We are a consumer electronics brand that sells through toy and gadget shops and has its products made under contract.
We need a small folding quadcopter with a camera for people who have never flown one.

1. Volume is 100,000 a year. It is a cheap product: after safety, cost comes first.
2. It folds by hand, with nothing taken off, to fit a bag pocket of 160 × 105 × 65 mm. Opened arms stay open at any throttle, including a sudden start.
3. Flying mass is 150 g.
4. It hovers for 12 minutes on a 3.7 V battery and draws about 26 W. The buyer swaps the battery without tools, and a 20 g knock doesn't throw it out.
5. It charges overnight, within 8 hours, from 5 V through the USB micro-B lead that we already pack.
6. It takes 2-megapixel pictures and shows them live on a phone. In flight the pilot can aim the camera anywhere from level to straight down.
7. It holds its height and place when the sticks are released. Its 2.4 GHz controller reaches 80 m in the open.
8. It takes a hard landing on one corner, 15 N upward for a moment, and 8 N sideways on a landing foot that catches.
9. One button on the craft cuts all drives, even if the software has hung. No wires show.
10. Two lights at the front show which way it points.
11. The drives last 50 hours of flight. The buyer can change a blade at home.
12. It is used in dry weather at 0 to 40 °C.

The maker will be an electronic toy factory of the usual sort. It has its own toolroom, plastics moulding, printing, painting, board assembly and packing lines. Its regular suppliers cover metal stampings, castings, turned parts, springs, rubber, textiles, motors, batteries and cable sets.

## Design

**What twelve minutes asks of the rotors**

26 W for 0.2 h is 5.2 Wh. A 1600 mAh cell at 3.7 V holds 5.9 Wh, so hover may use 88% of it. That cell weighs 32 g, and a bigger one would push the mass further from 150 g.

My mass estimate is 49 g for body shells and small fittings, 13 for boards, 45 for the pack, 40 for arms with stators, 18 for rotors and 7 for the camera. That makes 172 g, or 43 g of thrust per rotor.

Ideal hover power falls as rotor diameter grows. I take 120 mm. With 80 mm rotors the motors' 23 W would become 35 W, and the cell would be empty in under 10 minutes. Longer blades would soon stand out past the nose when folded: the rear tips already end only about 2 mm behind it.

**Direct drive on one cell**

Brushed motors with gears are cheaper, but brushes and gears wear, and 50 hours is long for them. Each rotor therefore sits on a bought 1503 brushless outrunner wound for 5000 rpm/V. At full throttle the cell sags to 3.1 V at the board. Back-EMF at 10,500 rpm is 2.1 V, and 3.6 A through 0.28 ohm takes the other 1.0 V. Hover needs about 8,350 rpm, so full thrust is (10,500/8,350)², or 1.6 times the weight. That is enough for a beginner, but not lively.

Diagonal rotors turn the same way, so yaw can be steered apart from roll.

**Four arms that must pass each other**

The front hinges stand 84 mm ahead of the rear ones, while the arms measure 71 and 68 mm from hinge to motor. Folded, they must overlap. Side by side at one level, a 19.6 mm motor cup and an 11.4 mm beam outside the 41 mm belly come to 103 mm. That uses up the 105 mm before any clearance.

I put them at two levels instead. The rear arms fold forward first, and the front arms fold back over them. The folded rear blades reach about 31.5 mm above the floor, and the front beams start at 32.6 mm. Folded size is 143 × 92 × 56 mm. The craft stands on a leg under each front motor and on four pads under the belly.

**Hinges that carry the landing**

15 N on a front foot, 74.7 mm from the hinge axis, gives 1.12 N m. A hollow 6.2 mm ABS post fixed only at its foot would see 48 MPa from that, and ABS yields near 40. So a 10 mm screw runs up through the post into a boss of the top shell, which enters the post's end and holds it there too. Ribs in the roof hold the arm down.

At the rear only a 3.6 mm post fits beside the wires. Alone it would see over 200 MPa. The arm's root is therefore boxed between a plate of the lower shell and a hollow lug of the belly, with 0.1 and 0.2 mm of clearance.

**Keeping the arms open**

A motor's reaction tries to fold its arm: 7.5 N mm at full throttle and about 25 at a dead start. Friction alone would slacken with wear. Each hinge gets an acetal plunger that presses on a lobe of the arm at both ends of travel. Its spring gives 8.1 N/mm. Squeezed from 7.2 to 5.6 mm, less 0.27 mm of play, it presses with 10.8 N. I estimate a hold of 55 N mm in front and 37 at the rear without friction.

**Three shells and a drawer**

With two shells, one of the two hinge levels would lie inside a single moulding, and its arms couldn't be put in. So the body has a top shell, a lower shell and a belly cover, and each joint closes one pair of hinges.

A hatch above the battery would have to displace the main board. The pack slides in from the tail instead, 29 × 16 mm in section, between the rear hinges. A rib under it lets it in one way up only. A 20 g knock on 45 g is 8.8 N, taken by the square face of a 10 mm wide barb that stands 1.1 mm into the tunnel's roof. A thumb tongue releases it at an estimated 5 N.

**A camera that looks down**

The camera sits in a pod between two cheeks under the nose and tilts through 90°. Even with its whole 7 g at the face, 12.3 mm from the axis, it needs 0.8 mN m. A 2 g class servo gives 8. A shaft pressed on the servo's output ends in a square that one cheek clamps, so no loose fit is added to the gears' own play. The other pivot is hollow for the leads. Two smaller lenses above the camera are decoration.

**Moulded pieces**

At 100,000 a year the plastic pieces are injection moulded. ABS serves for shells, arms and pack, with walls mostly of 1.1 to 1.2 mm and about 0.7° of draft. Blades are PA6 for toughness, plungers and tilt shaft acetal for sliding, feet TPE, and lenses PC. Bosses and ribs follow the direction of draw. Only the lower shell, for its light slit and flank vents, and the camera bracket, for its top, need slides. Motors, servo, camera module, cell, connectors and most screws are bought.

**Current, boards and wires**

Full throttle on a full cell draws 16 A. The 15C cell gives 24 A, and the connector and main fuse are rated at 20 A. The main board lies over the battery tunnel, and the video board lies in the belly with the downward flow sensor. With the barometer, that sensor is meant to hold height and place. The power button switches two transistors without any firmware.

Both aerials lie inside, under plastic. Three 24 AWG wires run in each arm, with a slack loop at the hinge. A plug won't pass the 1.9 × 3.5 mm slot in the cup's floor, so it is crimped on after threading. This costs handwork.

The charger is linear. At 0.3 A it sheds (5 − 3.7) × 0.3, or 0.4 W, inside the closed pack; 1 A would shed 1.3 W. The price is about six hours of charging.

**Assembly and repair**

Arms, pod, detents and pack are built apart. The lower shell takes lights, camera, front detents and main board. The rear arms go in before the belly cover closes, and the front arms before the top shell. The main board's plugs go in from above before the top shell closes. The shell screws enter from below. Then the blades go on, each on its own shoulder screw, so the buyer can change one. The pack slides in last.

At full throttle on a full cell the rotors lift 1.8 times the weight, at 11,200 rpm. A blade of 0.47 g, with its centre of mass 29.5 mm from the motor's axis, then pulls on its screw with 19 N. As it swings on the 2.4 mm shoulder, at a friction of 0.2, it can turn the screw with 19 × 1.2 × 0.2 = 4.6 N mm. Liquid thread locker would have to be renewed at each change, and the buyer has none at home. So every blade screw needs a dry locking patch, at a little more cost, and each spare blade must be packed with a new screw. The old one is thrown away. Patch and spares aren't in the model yet, which still relies on thread locker.

**Check against the brief**

- Cost: not costed. The volume suits the moulds.
- Folding: met, at 143 × 92 × 56 mm against 160 × 105 × 65, by hand and with nothing removed.
- Arms staying open: to be tested. The rear has 1.5 times the starting torque.
- Mass: missed, at an estimated 172 g against 150. Taking out 22 g would mean thinner shells and arms, and the hinges have no strength to spare: can you accept 172 g, and what stronger hinges will add, before the moulds are ordered?
- Hover of 12 minutes at 26 W and 3.7 V: worked with 12% of the charge left in a new cell at room temperature, to be tested. Cold can take more than that, so the cell's capacity at 0 °C must be had from its supplier.
- Battery swap without tools: met. Hold at 20 g: to be tested.
- Charging: about 6 hours through micro-B, to be tested.
- Camera: 2 megapixels and 0 to 90°, met. Live picture, holding height and place, and 80 m reach: to be tested.
- 15 N landing: to be tested, with almost no margin. I expect the hinges to yield at 15 to 17 N, and a fall from half a metre on to one arm can break it. A rear arm forced past its open stop with 10 N may keep a set of 0.7 mm at the motor. This stays open: the hinge posts and arm roots must be made stronger before the moulds are ordered. The folded size leaves 13 mm of width for that, but the mass would rise.
- 8 N sideways: the leg's thinnest part, the 3.8 mm spigot, sees 8 × 8.5 / 5.4 = 13 MPa, and about twice that at its sharp shoulder, against the 40 at which ABS yields. The hinge is to be tested; pushed the folding way, the arm gives.
- Button: met, as it opens both supply branches. Front lights: met, with two in the nose.
- Hidden wires: missed. A grey lead shows behind each 4.5 mm flank vent, and the black Wi-Fi aerial crosses a 1.2 mm vent slot in the belly, so these wires or the vents must move.
- Blade change: to be tested. The new screw is to come with the spare blade, and its patch alone must hold the 4.6 N mm in the bell. If an old screw is used again, its patch is worn and a blade could fly off. We must therefore find a patch that still holds after reuse.
- 50 hours, and 0 to 40 °C: to be tested. The vents are open, so it is for dry weather only.

design.py (build123d, millimetres) builds the pieces and their assembly, and ends with product, the parts list, where each made piece names the folder of its shop programs. Its other words: bodies: what moves as one, the first standing still; joins: how the copies of a body hold; joints: a tree, each at 0 in the pose drawn; after: joints that move first; holds_by: the pair that keeps a setting, or hand, or load; stops: copies that meet at the end of a range; followers: pushed along until they touch; springs: their two ends; cables: drawn only; order: each copy with the way it comes from, and how far; show: about six seconds of the product at work; comes_out: pulls right out; limbs: a latch, tab or flap that bends as part of its piece; yearly: how many are made in a year; spec: the ratings, loads, sizes and flows of such a product; drives: what moves each axis; tools: tool points with their payload; balances: it walks, flies, swims or balances. Part 1 of 3:

FILE: design.py
"""Folding camera quadcopter with four brushless rotors and a tilting nose camera. The nose points to -y; right is +x."""

from functools import cache
from math import acos, copysign, cos, degrees, radians, sin, tan

from build123d import *


# ---------------------------------------------------------------- mouldings and screws
WALL = 1.2
THIN = 1.1  # walls of the arms, the pod and the pack
RIB = 1.0
DRAFT = 0.7
PLAY = 0.15
FIT = 0.2  # on the diameter, wherever a moulded piece turns or slides in
SIDES = (1, -1)
BOSS, PILOT, CLEAR, WELL, PILOT_DEPTH = 3.6, 1.35, 1.9, 3.6, 4.6  # for 1.7 mm thread-forming screws
SOCKET = 1.2  # how far a boss or peg enters the piece that it locates
TIGHT = 0.08  # interference of a moulded press fit
SMALL_BOSS, SMALL_PILOT, SMALL_CLEAR, SMALL_WELL, SMALL_DEPTH = 3.0, 1.1, 1.6, 3.0, 3.7  # for 1.4 mm thread-forming screws

# ---------------------------------------------------------------- body; outlines are corners (x, y, radius), lines are (y, z)
RIM_Z, CHIN_Z, SEAM_Z, BELLY_Z = 42, 32.8, 20.7, 4.3
NOSE = [(0, -82.4, 80), (20.8, -78.8, 6), (27, -59, 60), (30.8, -38, 18)]
CHIN = [(0, -77, 70), (19.6, -74, 5), (24.8, -58, 60), (28.8, -38.4, 16)]
WAIST_X, WAIST_Y, HIP_Y = 22, -18.5, -3
TAIL_X, TAIL_Y, TAIL_FOOT_Y, TAIL_TOP_Y = 17.6, 52, 56, 47
SKIRT_X, SKIRT_NOSE_X, SKIRT_Y, SKIRT_BEND_Y = 20.5, 19.2, -47.6, -30
RIDGE_X, SHOULDER_SLOPE = 15.6, 32
RIDGE_LINE = [(-86, 52.8), (-55, 53.7), (-27, 54.7), (-5, 55.3), (14, 55.4), (33, 54.1), (56, 50.6)]
PANEL_LINE = [(-68, 54), (-51, 55.3), (-25, 56.1), (-5, 56.1), (12, 55.6), (22, 54.6)]
CHANNEL_LINE = [(-75.5, 53.5, 0), (-70.5, 53, 12), (-63.5, 50.6, 12), (-20, 52.2, 0), (8, 53.8, 0), (18, 55.9, 0)]
CHANNEL_X, PANEL_X, PANEL_NOSE_Y, PANEL_FOOT_Y, PANEL_END_Y, PANEL_R = 13.8, 12.4, -56.2, -65.6, 20, 7
FACET = [(49.8, 10.3, -82), (54.4, 13.6, -73.4)]  # (z, half width, y) of the bevel on the nose
SCOOP = [(18, -69.4), (22.6, -65.4), (23.6, -51), (17.4, -54)]
SCOOP_DEPTH = 0.9
BUTTON_Y, BUTTON_Z, BUTTON_D, BUTTON_SLOT, TONGUE_W, TONGUE_END_Y = -6.5, 56.1, 7.6, 0.7, 3, 1.5
PORT_Y, PORT_Z, PORT_D = -2, 32.5, 4.5  # the round vent in each flank
SLIT_X, SLIT_Z, SLIT_H, SLIT_DEPTH = 21.5, 38.1, 3.2, 0.8
LIGHT_X, LIGHT_Y, LIGHT_W, LIGHT_H = 17.4, -77, 4.4, 2.2
LIGHT_ROD, LIGHT_CUP, LIGHT_CUP_D = 6.6, 4, 5.2
NOSE_SCREW, NOSE_WELL = (0, -77.4), 5.6
LUG = [(15, 33.2), (29, 38.9, 1), (28.2, 49.8, 2), (15, 55.4)]
LUG_Z, LUG_SILL_Z = 13.5, 7.4
COVE = [(30, 0.6), (58, 3.6)]  # (y, radius) of the blend from a lug's upper plate into the flank
BELLY_RAMP = [(SKIRT_Y, 17.5), (-9, BELLY_Z)]
PADS, PAD_D, PAD_H = [(14.8, 39), (13, -9)], 5, 2
FLOOR_Z = CHIN_Z + WALL

# ---------------------------------------------------------------- inside the body
DECK_Z, DECK_Y, DECK_X = 37.2, -26.4, 16.5  # underside and front edge of the battery tunnel's roof
DECK_TOP = DECK_Z + WALL
TAIL_SCREW, TAIL_SEAT_Z = (10, 45.5), 39
BELLY_SCREW = (16, -32)
WIRE_SLOT = (16, 18.6, 14.5, 23.5)  # in the deck, for a rear motor's plug
SIGNAL_SLOT = (16.2, 19.6, -4, 4)  # in the deck, for the plugs from the belly
DECK_HOLES, DECK_HOLE_D = [(0, y) for y in (-15, 1, 17)], 13
RAIL_X, RAIL_T, RAILS, GATE_X = 12.5, 0.9, [(-8, 35.5), (44, TAIL_FOOT_Y - 0.9)], 16.1
GUIDE_H, GUIDE_FLARE_Y = 5, 46
MAIN_BOARD, MAIN_Z, BOARD_T = (-16, 16, -41.2, 43.2), 43.4, 1
MAIN_RESTS = [(13.5, -24.5), (13.5, 38.5)]  # posts under the board's ends
MAIN_HOLES = [(13.3, -13), (13.3, 15)]
SWITCH_Y, SWITCH_H, SWITCH_W, SWITCH_TRAVEL, SWITCH_GAP = -9, 5, 6, 0.25, 0.3
BAROMETER = (-5.5, 12)
VIDEO_BOARD, VIDEO_Z, VIDEO_HOLE = (-11, 11, 3.5, 38), 11.5, (8.3, 16.5)
FLOW_Y, FLOW_Z, FLOW_HOLE_X = -3.5, 9.4, 6.5
VENTS = [(x, y) for x in range(-6, 7, 3) for y in (12, 34, 45)]
AERIAL_D, AERIAL_CLIP = 1.1, (-3, 52.6, 8.5)  # the Wi-Fi aerial, and where the belly's fork holds it
# solder holes (x, y) of the main board
POWER_PADS = [(1.9, -38.9), (-1.9, -38.9)]
AERIAL_PAD = (0, 24)
# sockets (x, y) of the boards
MOTOR_PORTS, MOTOR_PITCH, PHASE_WIRE_D = {"front": (10.4, -37.4), "rear": (5.6, 39.4)}, 1.5, 1  # Molex Pico-Lock, three ways, 24 AWG
LIGHT_PORT, SERVO_PORT, VIDEO_PORT, FLOW_PORT = (-12.6, -5.8), (12.6, -5.8), (12.6, 5.5), (-12.6, 5.5)  # JST SH
CAMERA_SOCKET, VIDEO_SOCKET, WIFI_MODULE = (-4.8, 7), (5.2, 7), (0, 29.2)

# ---------------------------------------------------------------- battery pack
PACK_X, PACK_FRONT, PACK_BACK, PACK_R = 14.5, -24, 62, 2
PACK_BOTTOM, PACK_SEAM, PACK_TOP = SEAM_Z + 0.2, 31, DECK_Z - 0.3
CELL, CELL_Y = (26, 58, 12), 15  # a pouch 55 long, with its protection board and all leads at the front end
PLUG_W, PLUG_H, BLADE_PITCH = 10, 5, 4
PACK_SCREWS = [(10.3, -19), (10.3, 50)]
CHARGE_BOARD, CHARGE_Z = (-12.8, 12.8, 45.6, 60.4), 27.1
CHARGE_PADS = [(7.4 - 2 * k, 47.1) for k in range(3)]  # plus, thermistor, minus
KEY_X, KEY = 7, 1.4  # the rib under the pack that lets it in one way up only
KEY_GATE_Z = PACK_BOTTOM - KEY - 0.3
GRIPS, GRIP_D, LIP_H = (57.3, 59.6), 1.5, 2  # ribs on the flanks, and the finger lip below
# the latch lets go at 5 N
LATCH_X, LATCH_T, LATCH_ROOT, LATCH_CATCH, LATCH_TIP, LATCH_SWING = 7, 2, 34.5, 50.3, 59.9, 5.4
BARB, BARB_X, THUMB_H, LATCH_BRIDGE = 1.4, 5, 2.8, 14
LATCH_STOP_Z, CELL_PAD_H = 33.2, 2.6

# ---------------------------------------------------------------- arms; u runs along an arm and is 0 at its motor, v runs across
SWEEP = 30
CUP_R, BUMPER_R, CUP_BLEND = 9.8, 8.6, 2.5
FRONT = dict(name="front", motor=(85, -78), angle=-SWEEP, hinge=(-71, 2.9), fold=115, half=5.7, neck_side=3.8, step=(-57.5, -52.5), slope=1.2, ramp=(-57, -53.5),
             bottom=32.6, neck_bottom=36.2, neck_top=43.3, top=44.5, cup_top=43.6, bumper=3.6, bumper_top=40,
             eye_r=4.7, post=6.2, walls=(1.6, 2.4), root=(-54, -49.5), screw=(-46, 0.8), wire_v=-3.2, plunger=125, reach=6.7, sill=35.3)
REAR = dict(name="rear", motor=(83, 78), angle=SWEEP, hinge=(-68, 0), fold=-114.8, half=4.2, neck_side=4.2, step=(-54, -58.5), slope=2, ramp=(-52.5, -47),
            bottom=9.6, neck_bottom=13.7, neck_top=20.6, top=22.3, cup_top=20.1, bumper=2.6, bumper_top=17.2,
            eye_r=4.2, post=3.6, walls=(THIN, 2.6), root=(-50, -46.5), screw=(-43.5, 0.4), wire_v=-2.45, plunger=200, reach=5.1, sill=7.3)
ARMS = (FRONT, REAR)
LEG_AT, LEG_TOP_D, FOOT_D, FOOT_H, SPIGOT_D, SPIGOT_H = (3.7, 0.5), 11.2, 5.8, 8.5, 3.8, 6.5
LEG_RIB_V, LEG_RIB_H, LEG_RIB_END = 2.6, 4.8, -27
CUP_SCREWS, NUB_D, NUB_H = [(-3, 5.4), (-3, -5.4)], 5.4, 2  # their wells stand out under each cup
WELL_H = 1.3  # depth of the screw wells in an arm's cover
POST_TOP_Z, POST_SEAT_Z, POST_SOCKET_Z, POST_CONE = 43.35, 35.3, 41.5, 0.3  # of a front hinge
COLLAR_D, COLLAR_Z, HEEL, WINDOW_U = 6.2, 8.4, 4.6, 2.8  # the sleeve of a rear hinge, the wall that hides its wires, and where their way turns open upward
POST_FOOT_Z = COLLAR_Z - 0.05 - SOCKET
STOP_U, STOP_X, STOP_BEVEL, STOP_PEG = (1.5, 5.2), 22.3, 1.8, 2.5  # the pillar behind a rear arm: its face from the hinge, its inner side, and how deep it enters the lug
LEDGES, LEDGE_ANGLES = (-16, -30), (40, -40)  # ribs in an arm on which its cover bears
SPINE_END, SPINE_V, SPINE_H = -4, -0.5, 1.1  # the rib along a cover
# Detents: an acetal plunger presses on a lobe of the arm's eye with 10.8 N once all play is taken up, and with 17 N on its crest. Without any friction
# that holds 55 N mm in front and 37 at the rear, against a motor's reaction of 7.5 N mm at full throttle and 25 at a dead start.
PLUNGER_W, PLUNGER_FACE, PLUNGER_BACK, TIP_R, PEG_W, PEG_L = 5, -0.3, 5, 1.5, 1.6, 1.2  # lengths count from the centre of the round tip
SPRING_WIRE, SPRING_D, SPRING_COILS, SPRING_FREE, SPRING_L, SPRING_SEAT = 0.5, 3, 5, 7.2, 5.6, 0.6
LOBE_R, LIFT, PRESET, STROKE = 1, 0.5, 0.6, 1.18  # at each stop of the arm the plunger has PRESET left, to take up its own play and the hinge's
TIP_RELIEF = 1.2  # the chamfer under the tip, which clears the socket of a rear hinge at full reach
SLEEVE_HALF, SLEEVE_BACK = PLUNGER_W / 2 + PLAY + RIB, SPRING_SEAT + SPRING_L + WALL

# ---------------------------------------------------------------- motors and blades
BELL_D, BELL_H, BELL_GAP, BELL_TOP = 18, 7, 0.4, 2.2
BASE_D, BASE_H, MOUNT_R, MOUNT_ANGLES = 15, 2, 4.5, (60, 180, 300)
STATOR_D, STATOR_H, STATOR_TOP, SLOTS, POLES, TUBE_D = 15, 3, -3.3, 9, 12, 5.2
RING_TOP = -2  # the seam between the bell's cap and its ring
RING_T, RING_LAP = 0.7, 0.8  # the ring's wall, and how far the cap enters it
SHAFT_D, BEARING_D, BEARING_H = 1.5, 4, 2  # 681X
MOTOR_H = BELL_H + BELL_GAP + 0.2 + BASE_H
BLADE_PIVOT, HUB_D, HUB_H, ROTOR_PHASE = 5, 5, 2, 88.5
SHOULDER_D, SHOULDER_H, BLADE_THREAD, BLADE_THREAD_L, HEAD_D, HEAD_H = 2.4, 2.15, 1.6, 2.2, 4, 0.7
# stations: distance from the pivot, leading edge (v, z), trailing edge (v, z), thickness
BLADE = [(1.6, 1.7, 1.2, -1.7, 0.7, 1.1), (4, 2.7, 2.6, -3.3, 0.6, 1.1), (7, 3.4, 3.5, -4.6, 0.5, 1), (11, 3.9, 3.7, -6.3, 0.45, 1), (15, 4.2, 3.7, -7.5, 0, 0.95),
         (20, 4.3, 3.7, -7.7, -0.2, 0.9), (27, 4.2, 3.5, -7.2, 0.1, 0.9), (35, 4, 3.4, -6.2, 0.7, 0.85), (43, 3.6, 3.3, -5, 1.5, 0.8), (50, 3, 3.1, -3.6, 2.2, 0.75), (55, 2.6, 3.1, -2.5, 2.6, 0.7)]
THREAD_RELIEF = 0.5  # the plain mouth of each tapped hole in a bell
BLADE_EDGE, BLADE_CAMBER = 0.55, 0.045

# ---------------------------------------------------------------- camera; pod and cheeks are drawn about the tilt axis, as (x, z, radius)
TILT_Y, TILT_Z, TILT = -60.3, 19.5, 90
FACE = [(8.4, -8.5, 1), (9, 3.1, 1), (11.4, 9.1, 0.8), (8.7, 11.8, 0.8)]
POD = [(10.6, -8.7, 1), (11.2, 3.1, 1), (11.6, 9.2, 0.8), (8.9, 12, 0.8)]
FACE_Y, BROW_Y, POD_R, FACE_T, WINDOW_DEPTH = -12.3, -9.3, 12.3, 1.6, 0.5
BIG_WINDOW = [(7.5, -7.6, 0.4), (8.05, 2.7, 0.4), (0, 4.6, 0.4)]
SMALL_WINDOW = [(0.45, 5.5, 0.4), (8.3, 3.7, 0.4), (10.4, 9, 0.4), (8.4, 10.9, 0.4), (0.45, 10.9, 0.4)]
MAIN_LENS_Z, MAIN_LENS_D, SMALL_LENS_AT, SMALL_LENS_D, LENS_T = -1.5, 7, (5.3, 7.8), 3.4, 1
BEZEL_D, SCALLOP_D, SCALLOP_DEPTH, PIP_D = 5.2, 2.4, 0.35, 1  # of a small lens
POD_HUB_D, POD_HUB_X, TRUNNION_D, TRUNNION_X, TRUNNION_BORE = 13.6, 13.1, 6, 14.5, 3.8
POD_SCREW = (6, 7.3)
MODULE_W, MODULE_FRONT, MODULE_BACK, BARREL_D = 8, -8.4, -4.4, 5.6
SERVO, DRIVE_SQUARE, DRIVE_L = (-9.7, 6.3, -3.1, 10.4, 6.2), 2.4, 2.6  # x and y extents and thickness
SHAFT_SQUARE, SHAFT_GATE_Z, SHAFT_START_X, SHAFT_END_X = 3.6, 2.8, SERVO[0] - 0.15, -16.2
CHEEK_R, CHEEK_IN, CHEEK_OUT, CHEEK_BOSS_R, CHEEK_BOSS_X, CHEEK_NECK_Y = 9.2, 13.3, 17.7, 6.6, 19.6, -6.3
CHEEK_X, CHEEK_TOP, CHEEK_SCREW_Z, CHEEK_PIN_Z = (CHEEK_IN + CHEEK_OUT) / 2, CHIN_Z - TILT_Z, 5.3, -7.2
BRACKET_BACK, BRACKET_SCREW_Y, BRACKET_PEG_Y, BRACKET_PEG_D = SKIRT_Y - TILT_Y + WALL, 7, 11, 1.6


# ================================================================ sketches and features that many pieces use
def pairs(*places):
    """Each place, and its mirror image on the left."""
    return [(side * x, *rest) for x, *rest in places for side in SIDES]


def symmetric(half):
    """A whole outline from the corners of its right half."""
    return [*half, *[(-x, *rest) for x, *rest in half[::-1] if x]]


def handed(corners, side):
    return [(side * x, *rest) for x, *rest in corners]


def oblong(x0, x1, y0, y1, r=0):
    return [(x0, y0, r), (x1, y0, r), (x1, y1, r), (x0, y1, r)]


def centred(at, width, length, r=0):
    return oblong(at[0] - width / 2, at[0] + width / 2, at[1] - length / 2, at[1] + length / 2, r)


def polar(r, angle, about=(0, 0)):
    return about[0] + r * cos(radians(angle)), about[1] + r * sin(radians(angle))


def turns(corners):
    """Each corner with its radius and the directions of the sides that arrive and leave."""
    points = [Vector(c[0], c[1]) for c in corners]
    for k, (c, p) in enumerate(zip(corners, points)):
        yield p, c[2] if len(c) > 2 else 0, (p - points[k - 1]).normalized(), (points[(k + 1) % len(points)] - p).normalized()


def inset(corners, by):
    """The outline that runs a distance inside this one."""
    way = copysign(1, sum(a[0] * b[1] - a[1] * b[0] for a, b in zip(corners, [*corners[1:], corners[0]])))
    moved = []
    for p, r, a, b in turns(corners):
        q = p + Vector(-a.Y - b.Y, a.X + b.X) * (way * by / (1 + a.dot(b)))
        moved.append((q.X, q.Y, r and max(r - by * copysign(1, way * a.cross(b).Z), 0.3)))
    return moved


def outline(corners, plane=Plane.XY):
    """The sketch of a polygon with rounded corners."""
    bends = []
    for p, r, a, b in turns(corners):
        half = radians(a.get_angle(b)) / 2
        bends.append((p - a * r * tan(half), p + (b - a).normalized() * r * (1 / cos(half) - 1), p + b * r * tan(half)) if r else (p,))
    edges = []
    for bend, following in zip(bends, [*bends[1:], bends[0]]):
        edges += [Edge.make_three_point_arc(*bend)] if len(bend) == 3 else []
        edges.append(Edge.make_line(bend[-1], following[0]))
    return plane * Face(Wire(edges))


def blend(levels, mode=Mode.ADD, plane=Plane.XY):
    """A ruled loft through (height, corners)."""
    loft([outline(corners, plane.offset(z)) for z, corners in levels], ruled=True, mode=mode)


def pad(corners, start, end, draft=DRAFT, mode=Mode.ADD, plane=Plane.XY):
    """An outline drawn out from one height to another, narrowing by its draft on the way."""
    blend([(start, corners), (end, inset(corners, abs(end - start) * tan(radians(draft))))], mode, plane)


def pocket(corners, start, end, draft=DRAFT, plane=Plane.XY):
    pad(corners, start, end, draft, Mode.SUBTRACT, plane)


def pins(places, d, start, end, draft=DRAFT, mode=Mode.ADD, plane=Plane.XY):
    """Round bosses of diameter d at the start, which narrow by their draft toward the end."""
    radii = [d / 2, d / 2 - abs(end - start) * tan(radians(draft))][:: 1 if end > start else -1]
    with Locations([plane.location * Pos(x, y, (start + end) / 2) for x, y in places]):
        if draft:
            Cone(*radii, abs(end - start), mode=mode)
        else:
            Cylinder(d / 2, abs(end - start), mode=mode)


def holes(places, d, start, end, draft=0, plane=Plane.XY):
    pins(places, d, start, end, draft, Mode.SUBTRACT, plane)


def across(profile, reach=60, mode=Mode.ADD, plane=Plane.YZ):
    """A side profile drawn out to both sides."""
    extrude(outline(profile, plane), reach, both=True, mode=mode)


def under(line, x, drop):
    """The sketch, at x, of all that lies under a smooth line of (y, z)."""
    curve = Edge.make_spline([Vector(x, y, z - drop) for y, z in line])
    first, last = curve @ 0, curve @ 1
    return Face(Wire([curve, *Wire.make_polygon([last, (x, last.Y, 20), (x, first.Y, 20), first], close=False).edges()]))


def between(line, at):
    """The height of a line of straight pieces."""
    (a, low), (b, high) = next(((p, q) for p, q in zip(line, line[1:]) if at <= q[0]), line[-2:])
    return low + (high - low) * (at - a) / (b - a)


def lean(depth):
    return abs(depth) * tan(radians(DRAFT))


def arm_place(arm, side=1):
    x, y = arm["motor"]
    return Location((side * x, y, 0), (0, 0, arm["angle"] if side > 0 else 180 - arm["angle"]))


def on_arm(arm, u, v, fold=0):
    """Where a point of a right arm lies in the plan of the craft."""
    pivot = Pos(*arm["hinge"])
    x, y, _ = (arm_place(arm) * pivot * Rot(0, 0, fold) * pivot.inverse() * Pos(u, v)).position
    return x, y


def hinge(arm):
    return on_arm(arm, *arm["hinge"])


def bell_z(arm):
    return arm["cup_top"] + BELL_GAP + BELL_H


def seat_z(arm):
    """The floor of the cup, on which the motor stands."""
    return bell_z(arm) - MOTOR_H


FRONT_VIEW = Plane.XZ  # sketches are (x, z), and heights run toward the nose


# ================================================================ forms of the body; with a wall, each gives the room inside it
def rim(tail_y=TAIL_Y):
    return symmetric([*NOSE, (WAIST_X, WAIST_Y, 4), (WAIST_X, HIP_Y, 100), (TAIL_X, tail_y, 3)])


def shoulder_z(x, y):
    return between(RIDGE_LINE, y) - (abs(x) - RIDGE_X) * tan(radians(SHOULDER_SLOPE))


@cache
def panel_form(wall):
    with BuildPart() as form:
        plan = lambda x, y, r: inset([(-x, y, r), (x, y, r), (x, PANEL_END_Y), (-x, PANEL_END_Y)], 0.85 * wall)
        blend([(49 - wall, plan(PANEL_X + 0.3, PANEL_FOOT_Y, PANEL_R + 2)), (56.4 - wall, plan(PANEL_X, PANEL_NOSE_Y, PANEL_R))])
        extrude(under(PANEL_LINE, -20, wall), 40, dir=(1, 0, 0), mode=Mode.INTERSECT)
    return form.part


@cache
def channel_form(wall):
    with BuildPart() as form:
        front, back = CHANNEL_LINE[0][0], CHANNEL_LINE[-1][0]
        pad(oblong(-CHANNEL_X - wall, CHANNEL_X + wall, front - 1, back + 1), 49, 58, -5)
        across([*[(y, z - wall, r) for y, z, r in CHANNEL_LINE], (back, 60), (front, 60)], mode=Mode.INTERSECT)
    return form.part


@cache
def top_form(wall=0):
    with BuildPart() as form:
        blend([(RIM_Z, inset(rim(), wall)), (58, inset(rim(TAIL_TOP_Y), wall + 0.4))])
        # a flat back between two ridges, from which the shoulders fall away
        ridge_x, fall = RIDGE_X + 0.3 * wall, 20 * tan(radians(SHOULDER_SLOPE))
        loft([under(RIDGE_LINE, x, 1.2 * wall + drop) for x, drop in ((-ridge_x - 20, fall), (-ridge_x, 0), (ridge_x, 0), (ridge_x + 20, fall))], ruled=True, mode=Mode.INTERSECT)
        # the raised panel stands in a channel
        add(channel_form(wall), mode=Mode.SUBTRACT)
        add(panel_form(wall))
        # bevel on the nose
        blend([(z - 1.15 * wall, symmetric([(x + wall / 2, -90), (x + wall / 2, y + 0.1 * x), (0, y - 0.3, 60)])) for z, x, y in FACET], Mode.SUBTRACT)
        # a scoop in each shoulder, running out toward the tail
        for side in SIDES:
            floor = [Vector(side * x, y, shoulder_z(x, y) - 1.15 * wall - depth) for (x, y), depth in zip(SCOOP, (SCOOP_DEPTH, 0.75 * SCOOP_DEPTH, -0.1, 0))]
            plane = Plane(floor[0], z_dir=(floor[1] - floor[0]).cross(floor[2] - floor[0]) * side)
            pocket([tuple(plane.to_local_coords(p))[:2] for p in floor], 0, 1.4, -45, plane)
    return form.part


@cache
def dish_form(wall=0, back=0):
    """The nose and shoulders of the lower shell; back moves the nose alone toward the tail."""
    plan = lambda corners, x: inset(symmetric([*[(a, b + back, r) for a, b, r in corners[:2]], *corners[2:], (x, WAIST_Y + 4.4)]), 1.15 * wall)
    with BuildPart() as form:
        blend([(CHIN_Z, plan(CHIN, WAIST_X - 3)), (RIM_Z, plan(NOSE, WAIST_X - 2))])
        if wall:
            split(bisect_by=Plane.XY.offset(CHIN_Z + wall))
    return form.part


def hips_plan(tail_y=TAIL_Y, spread=0):
    return symmetric([(WAIST_X + spread, WAIST_Y + spread), (WAIST_X + spread, HIP_Y, 100), (TAIL_X + spread, tail_y, 3)])


@cache
def hips_form(wall=0):
    """The rear of the lower shell, which widens toward the belly."""
    with BuildPart() as form:
        blend([(SEAM_Z, inset(hips_plan(TAIL_FOOT_Y, 0.3), wall)), (RIM_Z, inset(hips_plan(), wall))])
        if wall:
            split(bisect_by=Plane.XY.offset(DECK_TOP - wall), keep=Keep.BOTTOM)
    return form.part


def skirt_plan(wall=0):
    return symmetric([(SKIRT_NOSE_X - wall, SKIRT_Y - wall), (SKIRT_X - wall, SKIRT_BEND_Y), (SKIRT_X - wall, WAIST_Y + 3)])


def belly_plan():
    return symmetric([(SKIRT_NOSE_X, SKIRT_Y, 1), (SKIRT_X, SKIRT_BEND_Y), (SKIRT_X, WAIST_Y - 1.5), *hips_plan(TAIL_FOOT_Y, 0.3)[:3]])


@cache
def belly_form(wall=0):
    keel = symmetric([(17.8, SKIRT_Y + 3, 1), (18.8, SKIRT_BEND_Y), (18.8, WAIST_Y - 1.1), (19.1, WAIST_Y + 0.7), (19.1, HIP_Y, 100), (TAIL_X - 0.1, TAIL_FOOT_Y - 0.6, 3)])
    (nose_y, nose_z), (knee_y, knee_z) = BELLY_RAMP
    with BuildPart() as form:
        blend([(BELLY_Z, inset(keel, wall)), (SEAM_Z, inset(belly_plan(), wall))])
        across([(nose_y, nose_z + 1.05 * wall), (knee_y, knee_z + wall, 20), (60, knee_z + wall), (60, 30), (nose_y, 30)], mode=Mode.INTERSECT)
    return form.part


# ================================================================ hinge features of the body
def front_slot(side):
    """The opening in which a front arm swings. Its two ends are the arm's stops."""
    u, fold = FRONT["hinge"][0], FRONT["fold"]
    open_face, folded_face = -FRONT["half"] + 0.02, FRONT["neck_side"] - 0.02
    corners = [on_arm(FRONT, u - 1, open_face), on_arm(FRONT, u + 25, open_face), on_arm(FRONT, u + 25, folded_face, fold), on_arm(FRONT, u + 3, folded_face, fold)]
    return handed(corners, side)


def on_lug_front(x, back=0):
    (x0, y0), (x1, y1, _) = LUG[:2]
    return x - 0.4 * back, y0 + (y1 - y0) * (x - x0) / (x1 - x0) + back


def rear_slot(side):
    """The opening in the belly's flank through which a rear arm's root swings."""
    return handed([on_lug_front(14.5, -0.05), on_lug_front(21, -0.05), (21, 51), (14.5, 53)], side)


def plunger_plane(arm, side):
    """The floor on which a detent's plunger slides: x runs from the centre of its tip away from the hinge."""
    (x, y), (dx, dy) = polar(arm["reach"], arm["plunger"], hinge(arm)), polar(1, arm["plunger"])
    return Plane((side * x, y, arm["sill"]), x_dir=(side * dx, dy, 0), z_dir=(0, 0, 1))


def plunger_seat(arm, side, floor):
    """The saddle in which a plunger's sleeve is glued. Its back wall takes the spring's force, and two grooves take spare glue."""
    plane, depth = plunger_plane(arm, side), floor - arm["sill"]
    half, back = SLEEVE_HALF + 0.03, SLEEVE_BACK + 0.03
    pad(oblong(PLUNGER_FACE, back + THIN, -half - RIB, half + RIB), depth, 0, 0.5, plane=plane)
    pad(oblong(1.5, back + THIN - 0.03, 0.03 - half - RIB, half + RIB - 0.03), 0, 2.8, 0, plane=plane)
    pocket(oblong(PLUNGER_FACE - 1.3, back, -half, half), 0, 7, -0.5, plane)
    for way in SIDES:
        pocket(oblong(PLUNGER_FACE + RIB, back - RIB, way * WALL / 2, way * (half - RIB)), 0, depth, 0.5, plane)


def lobes(arm):
    """The two lobes on an arm's eye, each of which touches the plunger at one stop: one holds the arm open, the other folded."""
    tip, apart = arm["reach"], TIP_R + LOBE_R
    lobe = tip - apart + LIFT
    ahead = copysign(degrees(acos((lobe**2 + tip**2 - apart**2) / (2 * lobe * tip))), arm["fold"])
    opened = arm["plunger"] - arm["angle"]
    return [polar(lobe, angle, arm["hinge"]) for angle in (opened - ahead, opened - arm["fold"] + ahead)]


def spoke(about, angle, start, end, thick):
    """The plan of a rib that points away from a centre."""
    return [polar(aside, angle + 90, polar(r, angle, about)) for r, aside, _ in oblong(start, end, -thick / 2, thick / 2)]


@cache
def hinge_gussets():
    """Gussets behind both ends of each front slot, and the ribbed foot of each hinge post."""
    with BuildPart() as gussets:
        pins(pairs(hinge(FRONT)), 2 * FRONT["eye_r"] - 0.4, CHIN_Z, FRONT["neck_bottom"] - PLAY)
        for side in SIDES:
            for y in (-52.2, -29):
                pad(handed(oblong(20.6, 30, y, y + WALL), side), CHIN_Z, RIM_Z - 0.2)
            for angle in (180, 235):
                pad(handed(spoke(hinge(FRONT), angle, 3, 11, WALL), side), CHIN_Z, FRONT["neck_bottom"] - 0.3)
            # the detent's saddle is joined to the wall beside it
            pad(handed([(24.5, -32), (27, -32), (22.5, -25.4), (19.8, -25.4)], side), CHIN_Z, FRONT["sill"] - 0.05)
        add(dish_form(WALL / 2, SLIT_DEPTH), mode=Mode.INTERSECT)
    return gussets.part


# ================================================================ body shells
def button_slot():
    """The sketch of the slot that frees the button and its tongue."""
    with BuildSketch() as slot:
        for grow, mode in ((BUTTON_SLOT, Mode.ADD), (0, Mode.SUBTRACT)):
            with Locations((0, BUTTON_Y)):
                Circle(BUTTON_D / 2 + grow, mode=mode)
                Rectangle(TONGUE_W + 2 * grow, TONGUE_END_Y - BUTTON_Y + (not grow), align=(Align.CENTER, Align.MIN), mode=mode)
    return slot.sketch


def button_relief():
    """The sketch of the power sign that is sunk into the button."""
    with BuildSketch() as relief:
        with Locations((0, BUTTON_Y)):
            Circle(2.6)
            Circle(2.1, mode=Mode.SUBTRACT)
        with Locations((0, BUTTON_Y - 1.9)):
            Rectangle(2.2, 2, mode=Mode.SUBTRACT)
            Rectangle(0.5, 2.6)
    return relief.sketch


@cache
def top_fittings():
    """Bosses, ribs that hold the front arms down and the button's pin, which hang from the roof."""
    with BuildPart() as fittings:
        pins([NOSE_SCREW], BOSS, RIM_Z, 56, -DRAFT)
        pad(oblong(-RIB / 2, RIB / 2, NOSE_SCREW[1] - 3.2, NOSE_SCREW[1]), RIM_Z, 56, -DRAFT)
        pins(pairs(TAIL_SCREW), BOSS - 0.2, TAIL_SEAT_Z + WALL, 56, -0.55)
        pins(pairs(hinge(FRONT)), BOSS - 0.2, POST_SOCKET_Z, 50, -DRAFT)
        for side in SIDES:
            for angle, reach in ((45, FRONT["eye_r"] - 0.4), (150, 9), (225, 9), (315, FRONT["eye_r"] - 0.4)):
                pad(handed(spoke(hinge(FRONT), angle, 1, reach, RIB), side), POST_TOP_Z + 0.05, 52, -DRAFT)
        pins([(0, SWITCH_Y)], 1.8, MAIN_Z + BOARD_T + SWITCH_H + SWITCH_GAP, 56, -DRAFT)
        add(top_form(WALL / 2) + Solid.make_box(80, 160, 10, Plane((-40, -90, RIM_Z - 10))), mode=Mode.INTERSECT)
    return fittings.part


def make_top_shell():
    with BuildPart() as shell:
        add(top_form())
        add(top_form(WALL), mode=Mode.SUBTRACT)
        for side in SIDES:
            pocket(inset(front_slot(side), -0.2), RIM_Z, FRONT["neck_top"] + 0.2)
        add(top_fittings())
        holes([NOSE_SCREW], PILOT, RIM_Z, RIM_Z + PILOT_DEPTH)
        holes(pairs(TAIL_SCREW), PILOT, TAIL_SEAT_Z + WALL, TAIL_SEAT_Z + WALL + PILOT_DEPTH)
        holes(pairs(hinge(FRONT)), PILOT, POST_SOCKET_Z, POST_SOCKET_Z + PILOT_DEPTH)
        # power button
        extrude(Plane.XY.offset(BUTTON_Z - 2) * button_slot(), 3, mode=Mode.SUBTRACT)
        extrude(Plane.XY.offset(BUTTON_Z - 0.25) * button_relief(), 1, mode=Mode.SUBTRACT)
        # its tongue is thinned from below
        pocket(oblong(-TONGUE_W / 2 - 0.3, TONGUE_W / 2 + 0.3, BUTTON_Y + BUTTON_D / 2, TONGUE_END_Y), BUTTON_Z - 2, BUTTON_Z - 1.03)
    return shell.part


def light_oval(side=0, grow=0):
    return centred((side * LIGHT_X, SLIT_Z if side else 0), LIGHT_W + 2 * grow, LIGHT_H + 2 * grow, LIGHT_H / 2 + grow - 0.05)


@cache
def light_slit(grow=0):
    """The slit across the nose with the windows of the two lights."""
    with BuildPart() as slit:
        pad(centred((0, SLIT_Z), 2 * (SLIT_X + grow), SLIT_H + 2 * grow, 1.2 + grow), 72, 110, -DRAFT, plane=FRONT_VIEW)
        add(dish_form(0, SLIT_DEPTH + 10 * grow), mode=Mode.SUBTRACT)
        for side in SIDES:
            pad(light_oval(side, 0.1 + grow), 71.5, 80, -0.5, plane=FRONT_VIEW)
    return slit.part


@cache
def nose_well():
    with BuildPart() as well:
        pins([NOSE_SCREW], NOSE_WELL + 2 * WALL, RIM_Z, CHIN_Z, -DRAFT)
        add(dish_form(0, SLIT_DEPTH / 2) & dish_form(0.2), mode=Mode.INTERSECT)
    return well.part


def floor_opening():
    """Where the nose is open to the belly, for the leads and the battery plug."""
    return symmetric([(12, -43, 2), (12, DECK_Y - 1.2), (DECK_X - 0.3, DECK_Y - 1.2), (SKIRT_X - WALL - 0.25, DECK_Y + 1.1), (SKIRT_X - WALL - 0.25, WAIST_Y + 3)])


def tail_mouth():
    return oblong(-PACK_X - 0.45, PACK_X + 0.45, TAIL_Y - 3, 70)


def latch_window():
    return oblong(-BARB_X - 0.5, BARB_X + 0.5, LATCH_CATCH - 4, LATCH_CATCH + 0.1)


@cache
def lug_plate():
    """The upper plate of the right rear hinge, which sweeps up into the flank."""
    _, (hip_x, hip_y, _), (tail_x, tail_y, _), *_ = hips_plan(TAIL_FOOT_Y, 0.3)
    top = SEAM_Z + WALL
    with BuildPart() as plate:
        pad(LUG, SEAM_Z, top + 5)
        flanks = [(y, r, between([(hip_y, hip_x), (tail_y, tail_x)], y)) for y, r in COVE]
        blend([(-y, [(10, SEAM_Z - 1), (32, SEAM_Z - 1), (32, top), (x, top, r), (x - 0.2 * r, top + r), (10, top + r)]) for y, r, x in flanks], Mode.INTERSECT, FRONT_VIEW)
    return plate.part


def lug_room(side):
    return handed([(19.6, 36.6), *inset(LUG, RIB)[1:3], (19, 52.6)], side)


def stop_plan(side):
    """The corner of a lug that lies behind the open arm, at the seam."""
    u, face = REAR["hinge"][0], REAR["neck_side"] - lean(SEAM_Z - REAR["bottom"]) + 0.02
    inner, outer = [on_arm(REAR, u + reach, face) for reach in STOP_U]
    return handed([inner, outer, (outer[0], TAIL_FOOT_Y), (STOP_X, TAIL_FOOT_Y), (STOP_X, inner[1] + STOP_BEVEL)], side)


@cache
def stop_pillar(side):
    """A rear arm's open stop, which hangs from the plate beside the post. Its foot stands in the belly's lug, and its inner side keys the belly against sliding sideways."""
    foot, peg = LUG_Z - STOP_PEG, lambda z: inset(lug_room(side), FIT / 2 + lean(SEAM_Z - z))
    with BuildPart() as pillar:
        pad(handed(LUG, side), SEAM_Z, LUG_Z + FIT / 2)
        blend([(LUG_Z + FIT / 2, peg(LUG_Z)), (foot + 0.8, peg(foot + 0.8)), (foot, inset(peg(foot), 0.4))])
        pad(stop_plan(side), SEAM_Z, BELLY_Z, mode=Mode.INTERSECT)
    return pillar.part


@cache
def pack_guides():
    """Ribs under the deck that lead the pack from the tunnel's mouth to the plug."""
    face = PACK_X + 0.2
    plan = [(face, DECK_Y + 0.6), (face + THIN, DECK_Y + 0.6), (face + THIN, GUIDE_FLARE_Y - 3), (20, GUIDE_FLARE_Y - 3), (20, TAIL_FOOT_Y), (face + 0.5, TAIL_FOOT_Y), (face, GUIDE_FLARE_Y)]
    with BuildPart() as guides:
        for side in SIDES:
            pad(handed(plan, side), DECK_Z, DECK_Z - GUIDE_H, 0.55)
        add(hips_form(WALL / 2) + Solid.make_box(40, 20, 20, Plane((-20, DECK_Y, SEAM_Z))), mode=Mode.INTERSECT)
    return guides.part


def make_lower_shell():
    with BuildPart() as shell:
        add(dish_form())
        add(hips_form())
        pad(skirt_plan(), SEAM_Z, CHIN_Z + 0.5, -0.55)
        add([lug_plate(), lug_plate().mirror(Plane.YZ)])
        for side in SIDES:
            # square lands for the gate at the foot of the tail
            pad(handed(centred((GATE_X, TAIL_FOOT_Y - 1), 2, 2), side), SEAM_Z, SEAM_Z + WALL)
        # rooms: the nose from above, the battery tunnel from below
        add(dish_form(WALL, SLIT_DEPTH), mode=Mode.SUBTRACT)
        add(hips_form(WALL), mode=Mode.SUBTRACT)
        pocket(skirt_plan(WALL), SEAM_Z, CHIN_Z, 0.55)
        pocket(floor_opening(), CHIN_Z, DECK_Z)
        pocket(inset(hips_plan(), WALL), RIM_Z, DECK_TOP)
        pocket(tail_mouth(), SEAM_Z, DECK_Z, 0.55)
        add(hinge_gussets())
        for side in SIDES:
            pocket(front_slot(side), FRONT["neck_bottom"] - PLAY, RIM_Z, -DRAFT)
            plunger_seat(FRONT, side, FLOOR_Z)
        # deck, end wall and guides of the tunnel
        pad(oblong(-DECK_X, DECK_X, DECK_Y, WAIST_Y + 5), DECK_Z, DECK_TOP, 0)
        pad(oblong(-DECK_X + 0.6, DECK_X - 0.6, DECK_Y, DECK_Y + WALL), DECK_Z, PACK_SEAM - PLUG_H, 0.5)
        pocket(oblong(-PLUG_W / 2 - 0.1, PLUG_W / 2 + 0.1, DECK_Y - 1, DECK_Y + 2), PACK_SEAM - PLUG_H, PACK_SEAM + 0.1, 0.55)
        add(pack_guides())
        holes(DECK_HOLES, DECK_HOLE_D, DECK_Z, DECK_TOP)
        for side in SIDES:
            for slot in (WIRE_SLOT, SIGNAL_SLOT):
                pocket(handed(oblong(*slot, 1), side), DECK_Z, DECK_TOP, 0)
        pocket(latch_window(), DECK_Z, DECK_TOP, 0)
        # bosses of the main board
        pins(pairs(*MAIN_HOLES), BOSS, MAIN_Z, DECK_TOP, -DRAFT)
        holes(pairs(*MAIN_HOLES), PILOT, MAIN_Z, MAIN_Z - PILOT_DEPTH - 0.2)
        pins(pairs(*MAIN_RESTS), 2, MAIN_Z - 0.05, DECK_TOP, -DRAFT)
        # screw wells for the top shell: nose, tail (with sockets that locate it) and front hinge posts
        add(nose_well())
        holes([NOSE_SCREW], NOSE_WELL, CHIN_Z - 1, RIM_Z - WALL, DRAFT)
        holes([NOSE_SCREW], CLEAR, RIM_Z - WALL, RIM_Z)
        pins(pairs(TAIL_SCREW), WELL + 2.2, DECK_TOP, TAIL_SEAT_Z + 2 * WALL)
        holes(pairs(TAIL_SCREW), WELL, DECK_Z, TAIL_SEAT_Z)
        holes(pairs(TAIL_SCREW), CLEAR, TAIL_SEAT_Z, TAIL_SEAT_Z + WALL)
        holes(pairs(TAIL_SCREW), BOSS + 0.05, TAIL_SEAT_Z + WALL, RIM_Z, -4)
        posts, root = pairs(hinge(FRONT)), FRONT["neck_bottom"] - 0.05
        pins(posts, FRONT["post"] + 2 * POST_CONE + RIB, FRONT["neck_bottom"] - PLAY, root)
        pins(posts, FRONT["post"], root, POST_TOP_Z - 0.4, 0.5)
        pins(posts, FRONT["post"] - 0.12, POST_TOP_Z - 0.4, POST_TOP_Z, 25)
        pins(posts, FRONT["post"] + 2 * POST_CONE, root, root + 1.2 * POST_CONE, 45)
        holes(posts, WELL + 0.1, CHIN_Z, POST_SEAT_Z, DRAFT)
        holes(posts, CLEAR, POST_SEAT_Z, POST_SOCKET_Z, -0.55)
        holes(posts, BOSS - 0.1, POST_SOCKET_Z, POST_TOP_Z, -2)
        # rear hinge posts and the front bosses for the belly, all of which end in its sockets
        posts = pairs(hinge(REAR))
        pins(posts, REAR["post"], SEAM_Z, POST_FOOT_Z + 0.3, 0.5)
        pins(posts, REAR["post"] - 0.23, POST_FOOT_Z + 0.3, POST_FOOT_Z, 25)
        pins(posts, REAR["post"] + 2 * POST_CONE, SEAM_Z, SEAM_Z - 1.2 * POST_CONE, 45)
        holes(posts, PILOT, POST_FOOT_Z, POST_FOOT_Z + PILOT_DEPTH)
        add([stop_pillar(side) for side in SIDES])
        pins(pairs(BELLY_SCREW), BOSS, SEAM_Z - SOCKET, CHIN_Z, -DRAFT)
        for side in SIDES:
            pad(handed(centred((BELLY_SCREW[0] + 2.4, BELLY_SCREW[1]), 2.6, RIB), side), SEAM_Z + 1, CHIN_Z, -0.55)
        holes(pairs(BELLY_SCREW), PILOT, SEAM_Z - SOCKET, SEAM_Z - SOCKET + PILOT_DEPTH)
        # the camera's screws and pegs, lights and flank vents
        holes(pairs((CHEEK_X, TILT_Y + BRACKET_SCREW_Y)), CLEAR, CHIN_Z, FLOOR_Z)
        holes(pairs((CHEEK_X, TILT_Y + BRACKET_PEG_Y)), BRACKET_PEG_D + 0.1, CHIN_Z, FLOOR_Z)
        for side in SIDES:
            pad(handed(centred((LIGHT_X - 0.5, LIGHT_Y + LIGHT_ROD + 2.5), 3, RIB), side), FLOOR_Z, SLIT_Z - LIGHT_CUP_D / 2 - 0.03)
            holes([(PORT_Y, PORT_Z)], PORT_D, side * (WAIST_X - 2), side * (WAIST_X + 2), -3, Plane.YZ)
        add(light_slit(), mode=Mode.SUBTRACT)
    return shell.part


@cache
def lug_form(side):
    """A hollow lug under a rear arm. Its back wall rises to the seam, and ends at the pillar that stops the open arm."""
    with BuildPart() as form:
        pad(handed(LUG, side), SEAM_Z, BELLY_Z)
        add(belly_form(WALL / 2), mode=Mode.SUBTRACT)
        u, face, end = REAR["hinge"][0], REAR["neck_side"] - 0.04, STOP_X - FIT / 2 + lean(SEAM_Z - LUG_Z)
        pocket(handed([on_arm(REAR, u - 12, face), on_arm(REAR, u + 15, face), (40, 25), (14, 25)], side), LUG_Z, SEAM_Z, -DRAFT)
        pocket(handed(oblong(end, 40, 25, TAIL_FOOT_Y), side), LUG_Z, SEAM_Z, -DRAFT)
    return form.part


def stop_tower(side):
    """The buttress of a lug's back wall, under the foot of the pillar."""
    u, face = REAR["hinge"][0], REAR["neck_side"] + 0.06
    foot = on_arm(REAR, u + 2, face)
    return handed([foot, on_arm(REAR, u + 5, face), (foot[0], foot[1] + 2.5)], side)


def lug_mouth(side):
    """The opening in a lug's front."""
    return handed([on_lug_front(20.2, -1.5), on_lug_front(27, -1.5), on_lug_front(28.3, 2), on_lug_front(21.4, 2)], side)


def key_gate():
    return centred((KEY_X, TAIL_FOOT_Y), KEY + 1, 5)

def make_belly_cover():
    floor = BELLY_Z + WALL
    with BuildPart() as cover:
        add(belly_form())
        add(belly_form(WALL), mode=Mode.SUBTRACT)
        for side in SIDES:
            add(lug_form(side))
            pocket(lug_room(side), SEAM_Z, floor)
            pocket(rear_slot(side), LUG_Z, SEAM_Z, -DRAFT)
            pocket(lug_mouth(side), LUG_SILL_Z, LUG_Z, -DRAFT)
            pad(stop_tower(side), LUG_Z - STOP_PEG - 0.3, floor, -0.55)
            # rail for the battery, parted for the detent, and the rib that ties the hinge's socket to the lug
            for start, end in RAILS:
                pad(handed(oblong(RAIL_X - RAIL_T / 2, RAIL_X + RAIL_T / 2, start, end), side), SEAM_Z, floor - 0.2, -0.5)
                pad(handed(oblong(RAIL_X - RAIL_T / 2, RAIL_X + RAIL_T / 2, start, min(end, TAIL_FOOT_Y - 3)), side), SEAM_Z, PACK_BOTTOM - 0.05, 0)
            plunger_seat(REAR, side, floor)
            pad(handed(spoke(hinge(REAR), 0, 1.5, 3.8, 4), side), floor, COLLAR_Z - 0.3)
        # lead-in of the rails, and the gate for the pack's key
        gap = RAILS[0][1]
        across([(gap - 6, PACK_BOTTOM), (gap + 1, PACK_BOTTOM - 2), (gap + 1, PACK_BOTTOM)], RAIL_X + 1, Mode.SUBTRACT)
        pocket(key_gate(), KEY_GATE_Z, SEAM_Z, -10)
        # screw wells, with sockets for the posts of the lower shell
        pins(pairs(hinge(REAR)), COLLAR_D, COLLAR_Z - 0.05, floor, -DRAFT)
        holes(pairs(hinge(REAR)), REAR["post"] - 0.18, POST_FOOT_Z, COLLAR_Z, -2)
        holes(pairs(hinge(REAR)), WELL + 0.1, BELLY_Z, POST_FOOT_Z - WALL, DRAFT)
        holes(pairs(hinge(REAR)), CLEAR, BELLY_Z, POST_FOOT_Z)
        holes(pairs(TAIL_SCREW), WELL, BELLY_Z, LUG_Z, -DRAFT)  # the driver's way to the tail screws
        add(belly_posts())
        holes(pairs(BELLY_SCREW), BOSS + 0.05, SEAM_Z - SOCKET, SEAM_Z, -6)
        holes(pairs(BELLY_SCREW), WELL, SEAM_Z - SOCKET - WALL, BELLY_Z, -DRAFT)
        holes(pairs(BELLY_SCREW), CLEAR, SEAM_Z - SOCKET - WALL, SEAM_Z)
        # the fork that holds the Wi-Fi aerial
        x, y, z = AERIAL_CLIP
        pad(oblong(x - RIB / 2, x + RIB / 2, y - 1.6, y + 2.2), z + 1.5, floor - 0.2, -DRAFT)
        pocket(centred((x, y), 3, AERIAL_D), z - AERIAL_D / 2, z + 1.5, 0)
        # bosses of the video board and the flow module, the flow window, vents and pad stools
        pins(pairs(VIDEO_HOLE), BOSS, VIDEO_Z, floor, -DRAFT)
        holes(pairs(VIDEO_HOLE), PILOT, VIDEO_Z, VIDEO_Z - PILOT_DEPTH - 0.2)
        pins(pairs((FLOW_HOLE_X, FLOW_Y)), SMALL_BOSS, FLOW_Z, floor, -DRAFT)
        holes(pairs((FLOW_HOLE_X, FLOW_Y)), SMALL_PILOT, FLOW_Z, FLOW_Z - SMALL_DEPTH - 0.1)
        holes([(0, FLOW_Y)], 5, floor, BELLY_Z, -25)
        with BuildSketch(Plane.XY.offset(BELLY_Z)):
            with Locations(VENTS):
                SlotOverall(9, 1.2, rotation=90)
        extrude(amount=WALL, mode=Mode.SUBTRACT)
        pins(pairs(*PADS), PAD_D, PAD_H, floor - 0.1, -5)
    return cover.part


@cache
def belly_posts():
    """The two front screw towers, and the prop under the battery plug, on the belly's sloping floor."""
    with BuildPart() as posts:
        pins(pairs(BELLY_SCREW), WELL + 2.2, SEAM_Z, BELLY_Z, -DRAFT)
        pad(centred((0, DECK_Y + WALL / 2), 7, RIB), PACK_SEAM - PLUG_H - 0.1, BELLY_Z, -0.5)
        add(belly_form(WALL / 2) + Solid.make_box(10, 10, 10, Plane((-5, DECK_Y - 5, SEAM_Z))), mode=Mode.INTERSECT)
    return posts.part


def make_light_lens():
    """An oval light pipe with a cup for a 3 mm LED. The pipe's tip is at the origin, and it shines along -y."""
    with BuildPart() as lens:
        blend([(0, light_oval(0, -0.5)), (-0.6, light_oval()), (-LIGHT_ROD, light_oval(0, 0.06))], plane=FRONT_VIEW)
        pins([(0, 0)], LIGHT_CUP_D, -LIGHT_ROD - LIGHT_CUP, -LIGHT_ROD, plane=FRONT_VIEW)
        holes([(0, 0)], 3 + FIT, -LIGHT_ROD - LIGHT_CUP, -LIGHT_ROD - 1, plane=FRONT_VIEW)
    return lens.part


# ================================================================ arms
def underside(arm, lift=0):
    """The line (u, z) of an arm's lower edge."""
    (neck_u, beam_u), shift = arm["ramp"], 0.35 * lift
    return [(-90, arm["neck_bottom"] + lift), (neck_u + shift, arm["neck_bottom"] + lift), (beam_u + shift, arm["bottom"] + lift), (20, arm["bottom"] + lift)]


def neck_plan(arm):
    """The root of an arm."""
    (u, v), near, far, r = arm["hinge"], -arm["half"], arm["neck_side"], arm["eye_r"]
    if arm is FRONT:
        return [(u - 7.2, v - 2.4), (u - 7.2, near, 6), (-45, near), (-45, far), (u, far), (u, v - 2.4)]
    return [(u - HEEL, near), (-45, near), (-45, far), (u - r, far, r - 0.05), (u - r, near + THIN), (u - HEEL, near + THIN)]


def beam_plan(arm):
    return [(arm["step"][0], -arm["half"]), (-5, -arm["half"]), (-5, arm["half"]), (arm["step"][1], arm["half"])]


def step_cut(arm, start):
    """All that lies on the hinge's side of the slanting step, or of a line some way beyond it."""
    line = list(zip((-arm["half"], arm["half"]), arm["step"]))
    return [(-90, -9), *[(between(line, v) + start, v) for v in (-9, 9)], (-90, 9)]


def channel_plan(arm, past=0):
    """The inside of an arm, whose walls thicken toward the eye; past carries it out through the opening for the wires."""
    (u, v), (thick, thin), side = arm["hinge"], arm["root"], arm["half"] - THIN
    near, far = arm["walls"][0] - arm["half"], arm["neck_side"] - arm["walls"][1]
    beam = [(-CUP_R - THIN, -side), (-CUP_R - THIN, side), (thin, side), (thick, far)]
    if arm is FRONT:
        heel = u - 7.2 + THIN
        return [*beam, (u + 9, far), (u + 3, v - 3.5), (u - 3, v - 2.4 + past), (heel, v - 2.4 + past), (heel, -side, 6 - THIN - 0.2), (u + 5, near), (thick, near), (thin, -side)]
    return [*beam, (u + 5.5, far), (u + WINDOW_U + 0.5, -0.2), (u + WINDOW_U, near + 1.2), (u + WINDOW_U, near)]


def wire_window():
    """Beside a rear hinge the wires lie on the sleeve's top, in a way that is open upward, under the lug's plate."""
    u, near, far = REAR["hinge"][0], THIN - REAR["half"], -REAR["post"] / 2 - 0.05
    return [(u - 6, near), (u + WINDOW_U + 0.1, near), (u + WINDOW_U + 0.1, far), (u + 1.3, far), (u + 1.3, -1), (u - 1.3, -1), (u - 1.3, far), (u - 3, far), (u - 6, -0.3)]


@cache
def arm_room(name, wall=THIN):
    arm = FRONT if name == "front" else REAR
    plan = inset(channel_plan(arm, 0.6), wall - THIN)
    with BuildPart() as room:
        pad(plan, arm["bottom"], arm["top"] - wall)
        blend([(arm["neck_top"] - wall, step_cut(arm, 0.2 + 0.7 * wall)), (arm["top"] - wall, step_cut(arm, arm["slope"] + 0.7 * wall))], Mode.SUBTRACT)
        pad(inset(oblong(-14, 0, -arm["half"], arm["half"]), wall), arm["bottom"], seat_z(arm) - wall)
        pins([(0, 0)], 2 * (CUP_R - wall), arm["bottom"], seat_z(arm) - wall)
    return room.part


def cover_screws(arm):
    """Each screw of an arm's cover: its place, and the height on which its head bears."""
    return [(at, arm["bottom"] + WELL_H) for at in (arm["screw"], *CUP_SCREWS)]


def lead_slot():
    return oblong(-8.2, -6.3, -1.75, 1.75, 0.6)


def eye_web():
    """The web that ties a front arm's heel to the top of its eye."""
    u, v = FRONT["hinge"]
    return [(u - 7.1, v - 2.6), (u, v - 2.6), polar(FRONT["eye_r"] - 0.2, 160, (u, v))]


def make_arm(arm, side):
    """The upper moulding of an arm: a channel, open below, between the hinge eye and the motor cup."""
    bottom, seat, eye, bore = arm["bottom"], seat_z(arm), [arm["hinge"]], arm["post"] + FIT
    with BuildPart() as part:
        # the beam, which ends toward the hinge in a sloping step
        pad(beam_plan(arm), bottom, arm["top"])
        chamfer(part.edges().filter_by(lambda e: abs(e.center().Z - arm["top"]) < 0.01 and e.length > 30), 0.35)
        blend([(arm["neck_top"], step_cut(arm, 0.2)), (arm["top"], step_cut(arm, arm["slope"]))], Mode.SUBTRACT)
        pins([(0, 0)], 2 * CUP_R, bottom, arm["cup_top"])
        fillet(part.edges().filter_by(lambda e: e.length > 9 and -CUP_R < e.center().X < -7 and abs(e.center().Z - (bottom + arm["cup_top"]) / 2) < 1 and abs(e.center().Y) > 3), CUP_BLEND)
        pad(neck_plan(arm), bottom, arm["neck_top"])
        holes([(0, 0)], BELL_D + 1.2, arm["cup_top"], arm["top"] + 1, -20)
        # bumper, with the notch for a blade guard
        pins([(arm["bumper"], 0)], 2 * BUMPER_R, bottom, arm["bumper_top"])
        pocket(oblong(CUP_R + 0.6, CUP_R + 4, -1.8, 1.8), arm["bumper_top"] - 1.6, arm["bumper_top"])
        add(arm_room(arm["name"]), mode=Mode.SUBTRACT)
        # motor seat
        holes([(0, 0)], BASE_D + 0.3, seat, arm["cup_top"], -5)
        holes([polar(MOUNT_R, a) for a in MOUNT_ANGLES], 1.8, seat - THIN, seat)
        holes([(0, 0)], 4, seat - THIN, seat)
        pocket(lead_slot(), seat - THIN, arm["cup_top"], 0)
        # ledges and bosses for the cover
        ledge = bottom + THIN + 0.05
        for u in LEDGES:
            for way in SIDES:
                pad(centred((u, way * (arm["half"] - 1.45)), RIB, 1.6), ledge, arm["top"] - THIN / 2, -0.5)
        pad(centred((arm["hinge"][0] + 11, arm["neck_side"] - arm["walls"][1] - 0.3), RIB, 1.6), arm["neck_bottom"] + THIN + 0.05, arm["neck_top"] - THIN / 2, -0.5)
        for angle in LEDGE_ANGLES:
            pad(spoke((0, 0), angle, CUP_R - 2.5, CUP_R - 0.7, RIB), ledge, seat - THIN / 2, -0.5)
        for (at, head), roof in zip(cover_screws(arm), (arm["top"], seat, seat)):
            pins([at], SMALL_BOSS, head + RIB, roof - THIN, -DRAFT)
            holes([at], SMALL_PILOT, head + RIB, head + RIB + SMALL_DEPTH)
        across([*underside(arm)[:3], (arm["ramp"][1], 0), (-90, 0)], mode=Mode.SUBTRACT, plane=Plane.XZ)
        # the eye or sleeve of the hinge, with the detent's lobes
        if arm is FRONT:
            pins(eye, 2 * arm["eye_r"], arm["neck_bottom"], arm["neck_top"], 0.5)
            pad(eye_web(), arm["neck_top"] - THIN, arm["neck_top"])
            pins(lobes(arm), 2 * LOBE_R, arm["neck_bottom"], arm["sill"] + PLUNGER_W, 0.5)
            holes(eye, bore, arm["neck_bottom"], arm["neck_top"], 0.5)
            holes(eye, bore + 2 * POST_CONE, arm["neck_bottom"], arm["neck_bottom"] + 1.2 * POST_CONE, 45)
        else:
            pins(eye, COLLAR_D, arm["neck_bottom"], COLLAR_Z, 0.5)
            pins(lobes(arm), 2 * LOBE_R, arm["neck_bottom"], COLLAR_Z, 0.5)
            pocket(wire_window(), arm["neck_bottom"] + THIN, arm["neck_top"], -DRAFT)
            holes(eye, bore, arm["neck_top"], COLLAR_Z, 0.5)
            holes(eye, bore + 2 * POST_CONE, arm["neck_top"], arm["neck_top"] - 1.2 * POST_CONE, 45)
        if side < 0:
            mirror(about=Plane.XZ, mode=Mode.REPLACE)
    return part.part


def leg_d(z):
    return FOOT_D + (LEG_TOP_D - FOOT_D) * z / FRONT["bottom"]


def cone(at, low, high, mode=Mode.ADD):
    """A cone between two (height, diameter)."""
    with Locations((*at, low[0])):
        Cone(low[1] / 2, high[1] / 2, high[0] - low[0], align=(Align.CENTER, Align.CENTER, Align.MIN), mode=mode)


@cache
def cover_spine(name):
    """The rib along the inside of a cover, from the neck down the ramp to the motor cup or to the leg's ribs."""
    arm = FRONT if name == "front" else REAR
    with BuildPart() as spine:
        pad(oblong(arm["hinge"][0] + 9, LEG_RIB_END + 8 if arm is FRONT else SPINE_END, SPINE_V - THIN / 2, SPINE_V + THIN / 2), arm["bottom"], arm["neck_top"], 0)
        across([*underside(arm, THIN / 2), *underside(arm, THIN + SPINE_H)[::-1]], mode=Mode.INTERSECT, plane=Plane.XZ)
    return spine.part


@cache
def leg_root():
    """Half of the leg's tube goes on up into the cup, and two deep ribs carry its bending past the screws into the beam."""
    bottom, top = FRONT["bottom"] + THIN / 2, FRONT["bottom"] + LEG_RIB_H
    with BuildPart() as root:
        pins([LEG_AT], LEG_TOP_D - 0.2, bottom, top)
        for way in SIDES:
            pad(oblong(LEG_RIB_END, LEG_AT[0], way * LEG_RIB_V - WALL / 2, way * LEG_RIB_V + WALL / 2), bottom, top, 0.55)
        (u, v), _ = CUP_SCREWS
        pad(oblong(u, LEG_AT[0] - 1, -v - 1, v + 1), bottom, FRONT["bottom"] + WELL_H + RIB - 0.1)
        across([(LEG_RIB_END, bottom), (LEG_AT[0] + 1, bottom), (LEG_AT[0] - 1, top), (-CUP_R, top), (LEG_RIB_END, bottom + THIN)], mode=Mode.INTERSECT, plane=Plane.XZ)
    return root.part
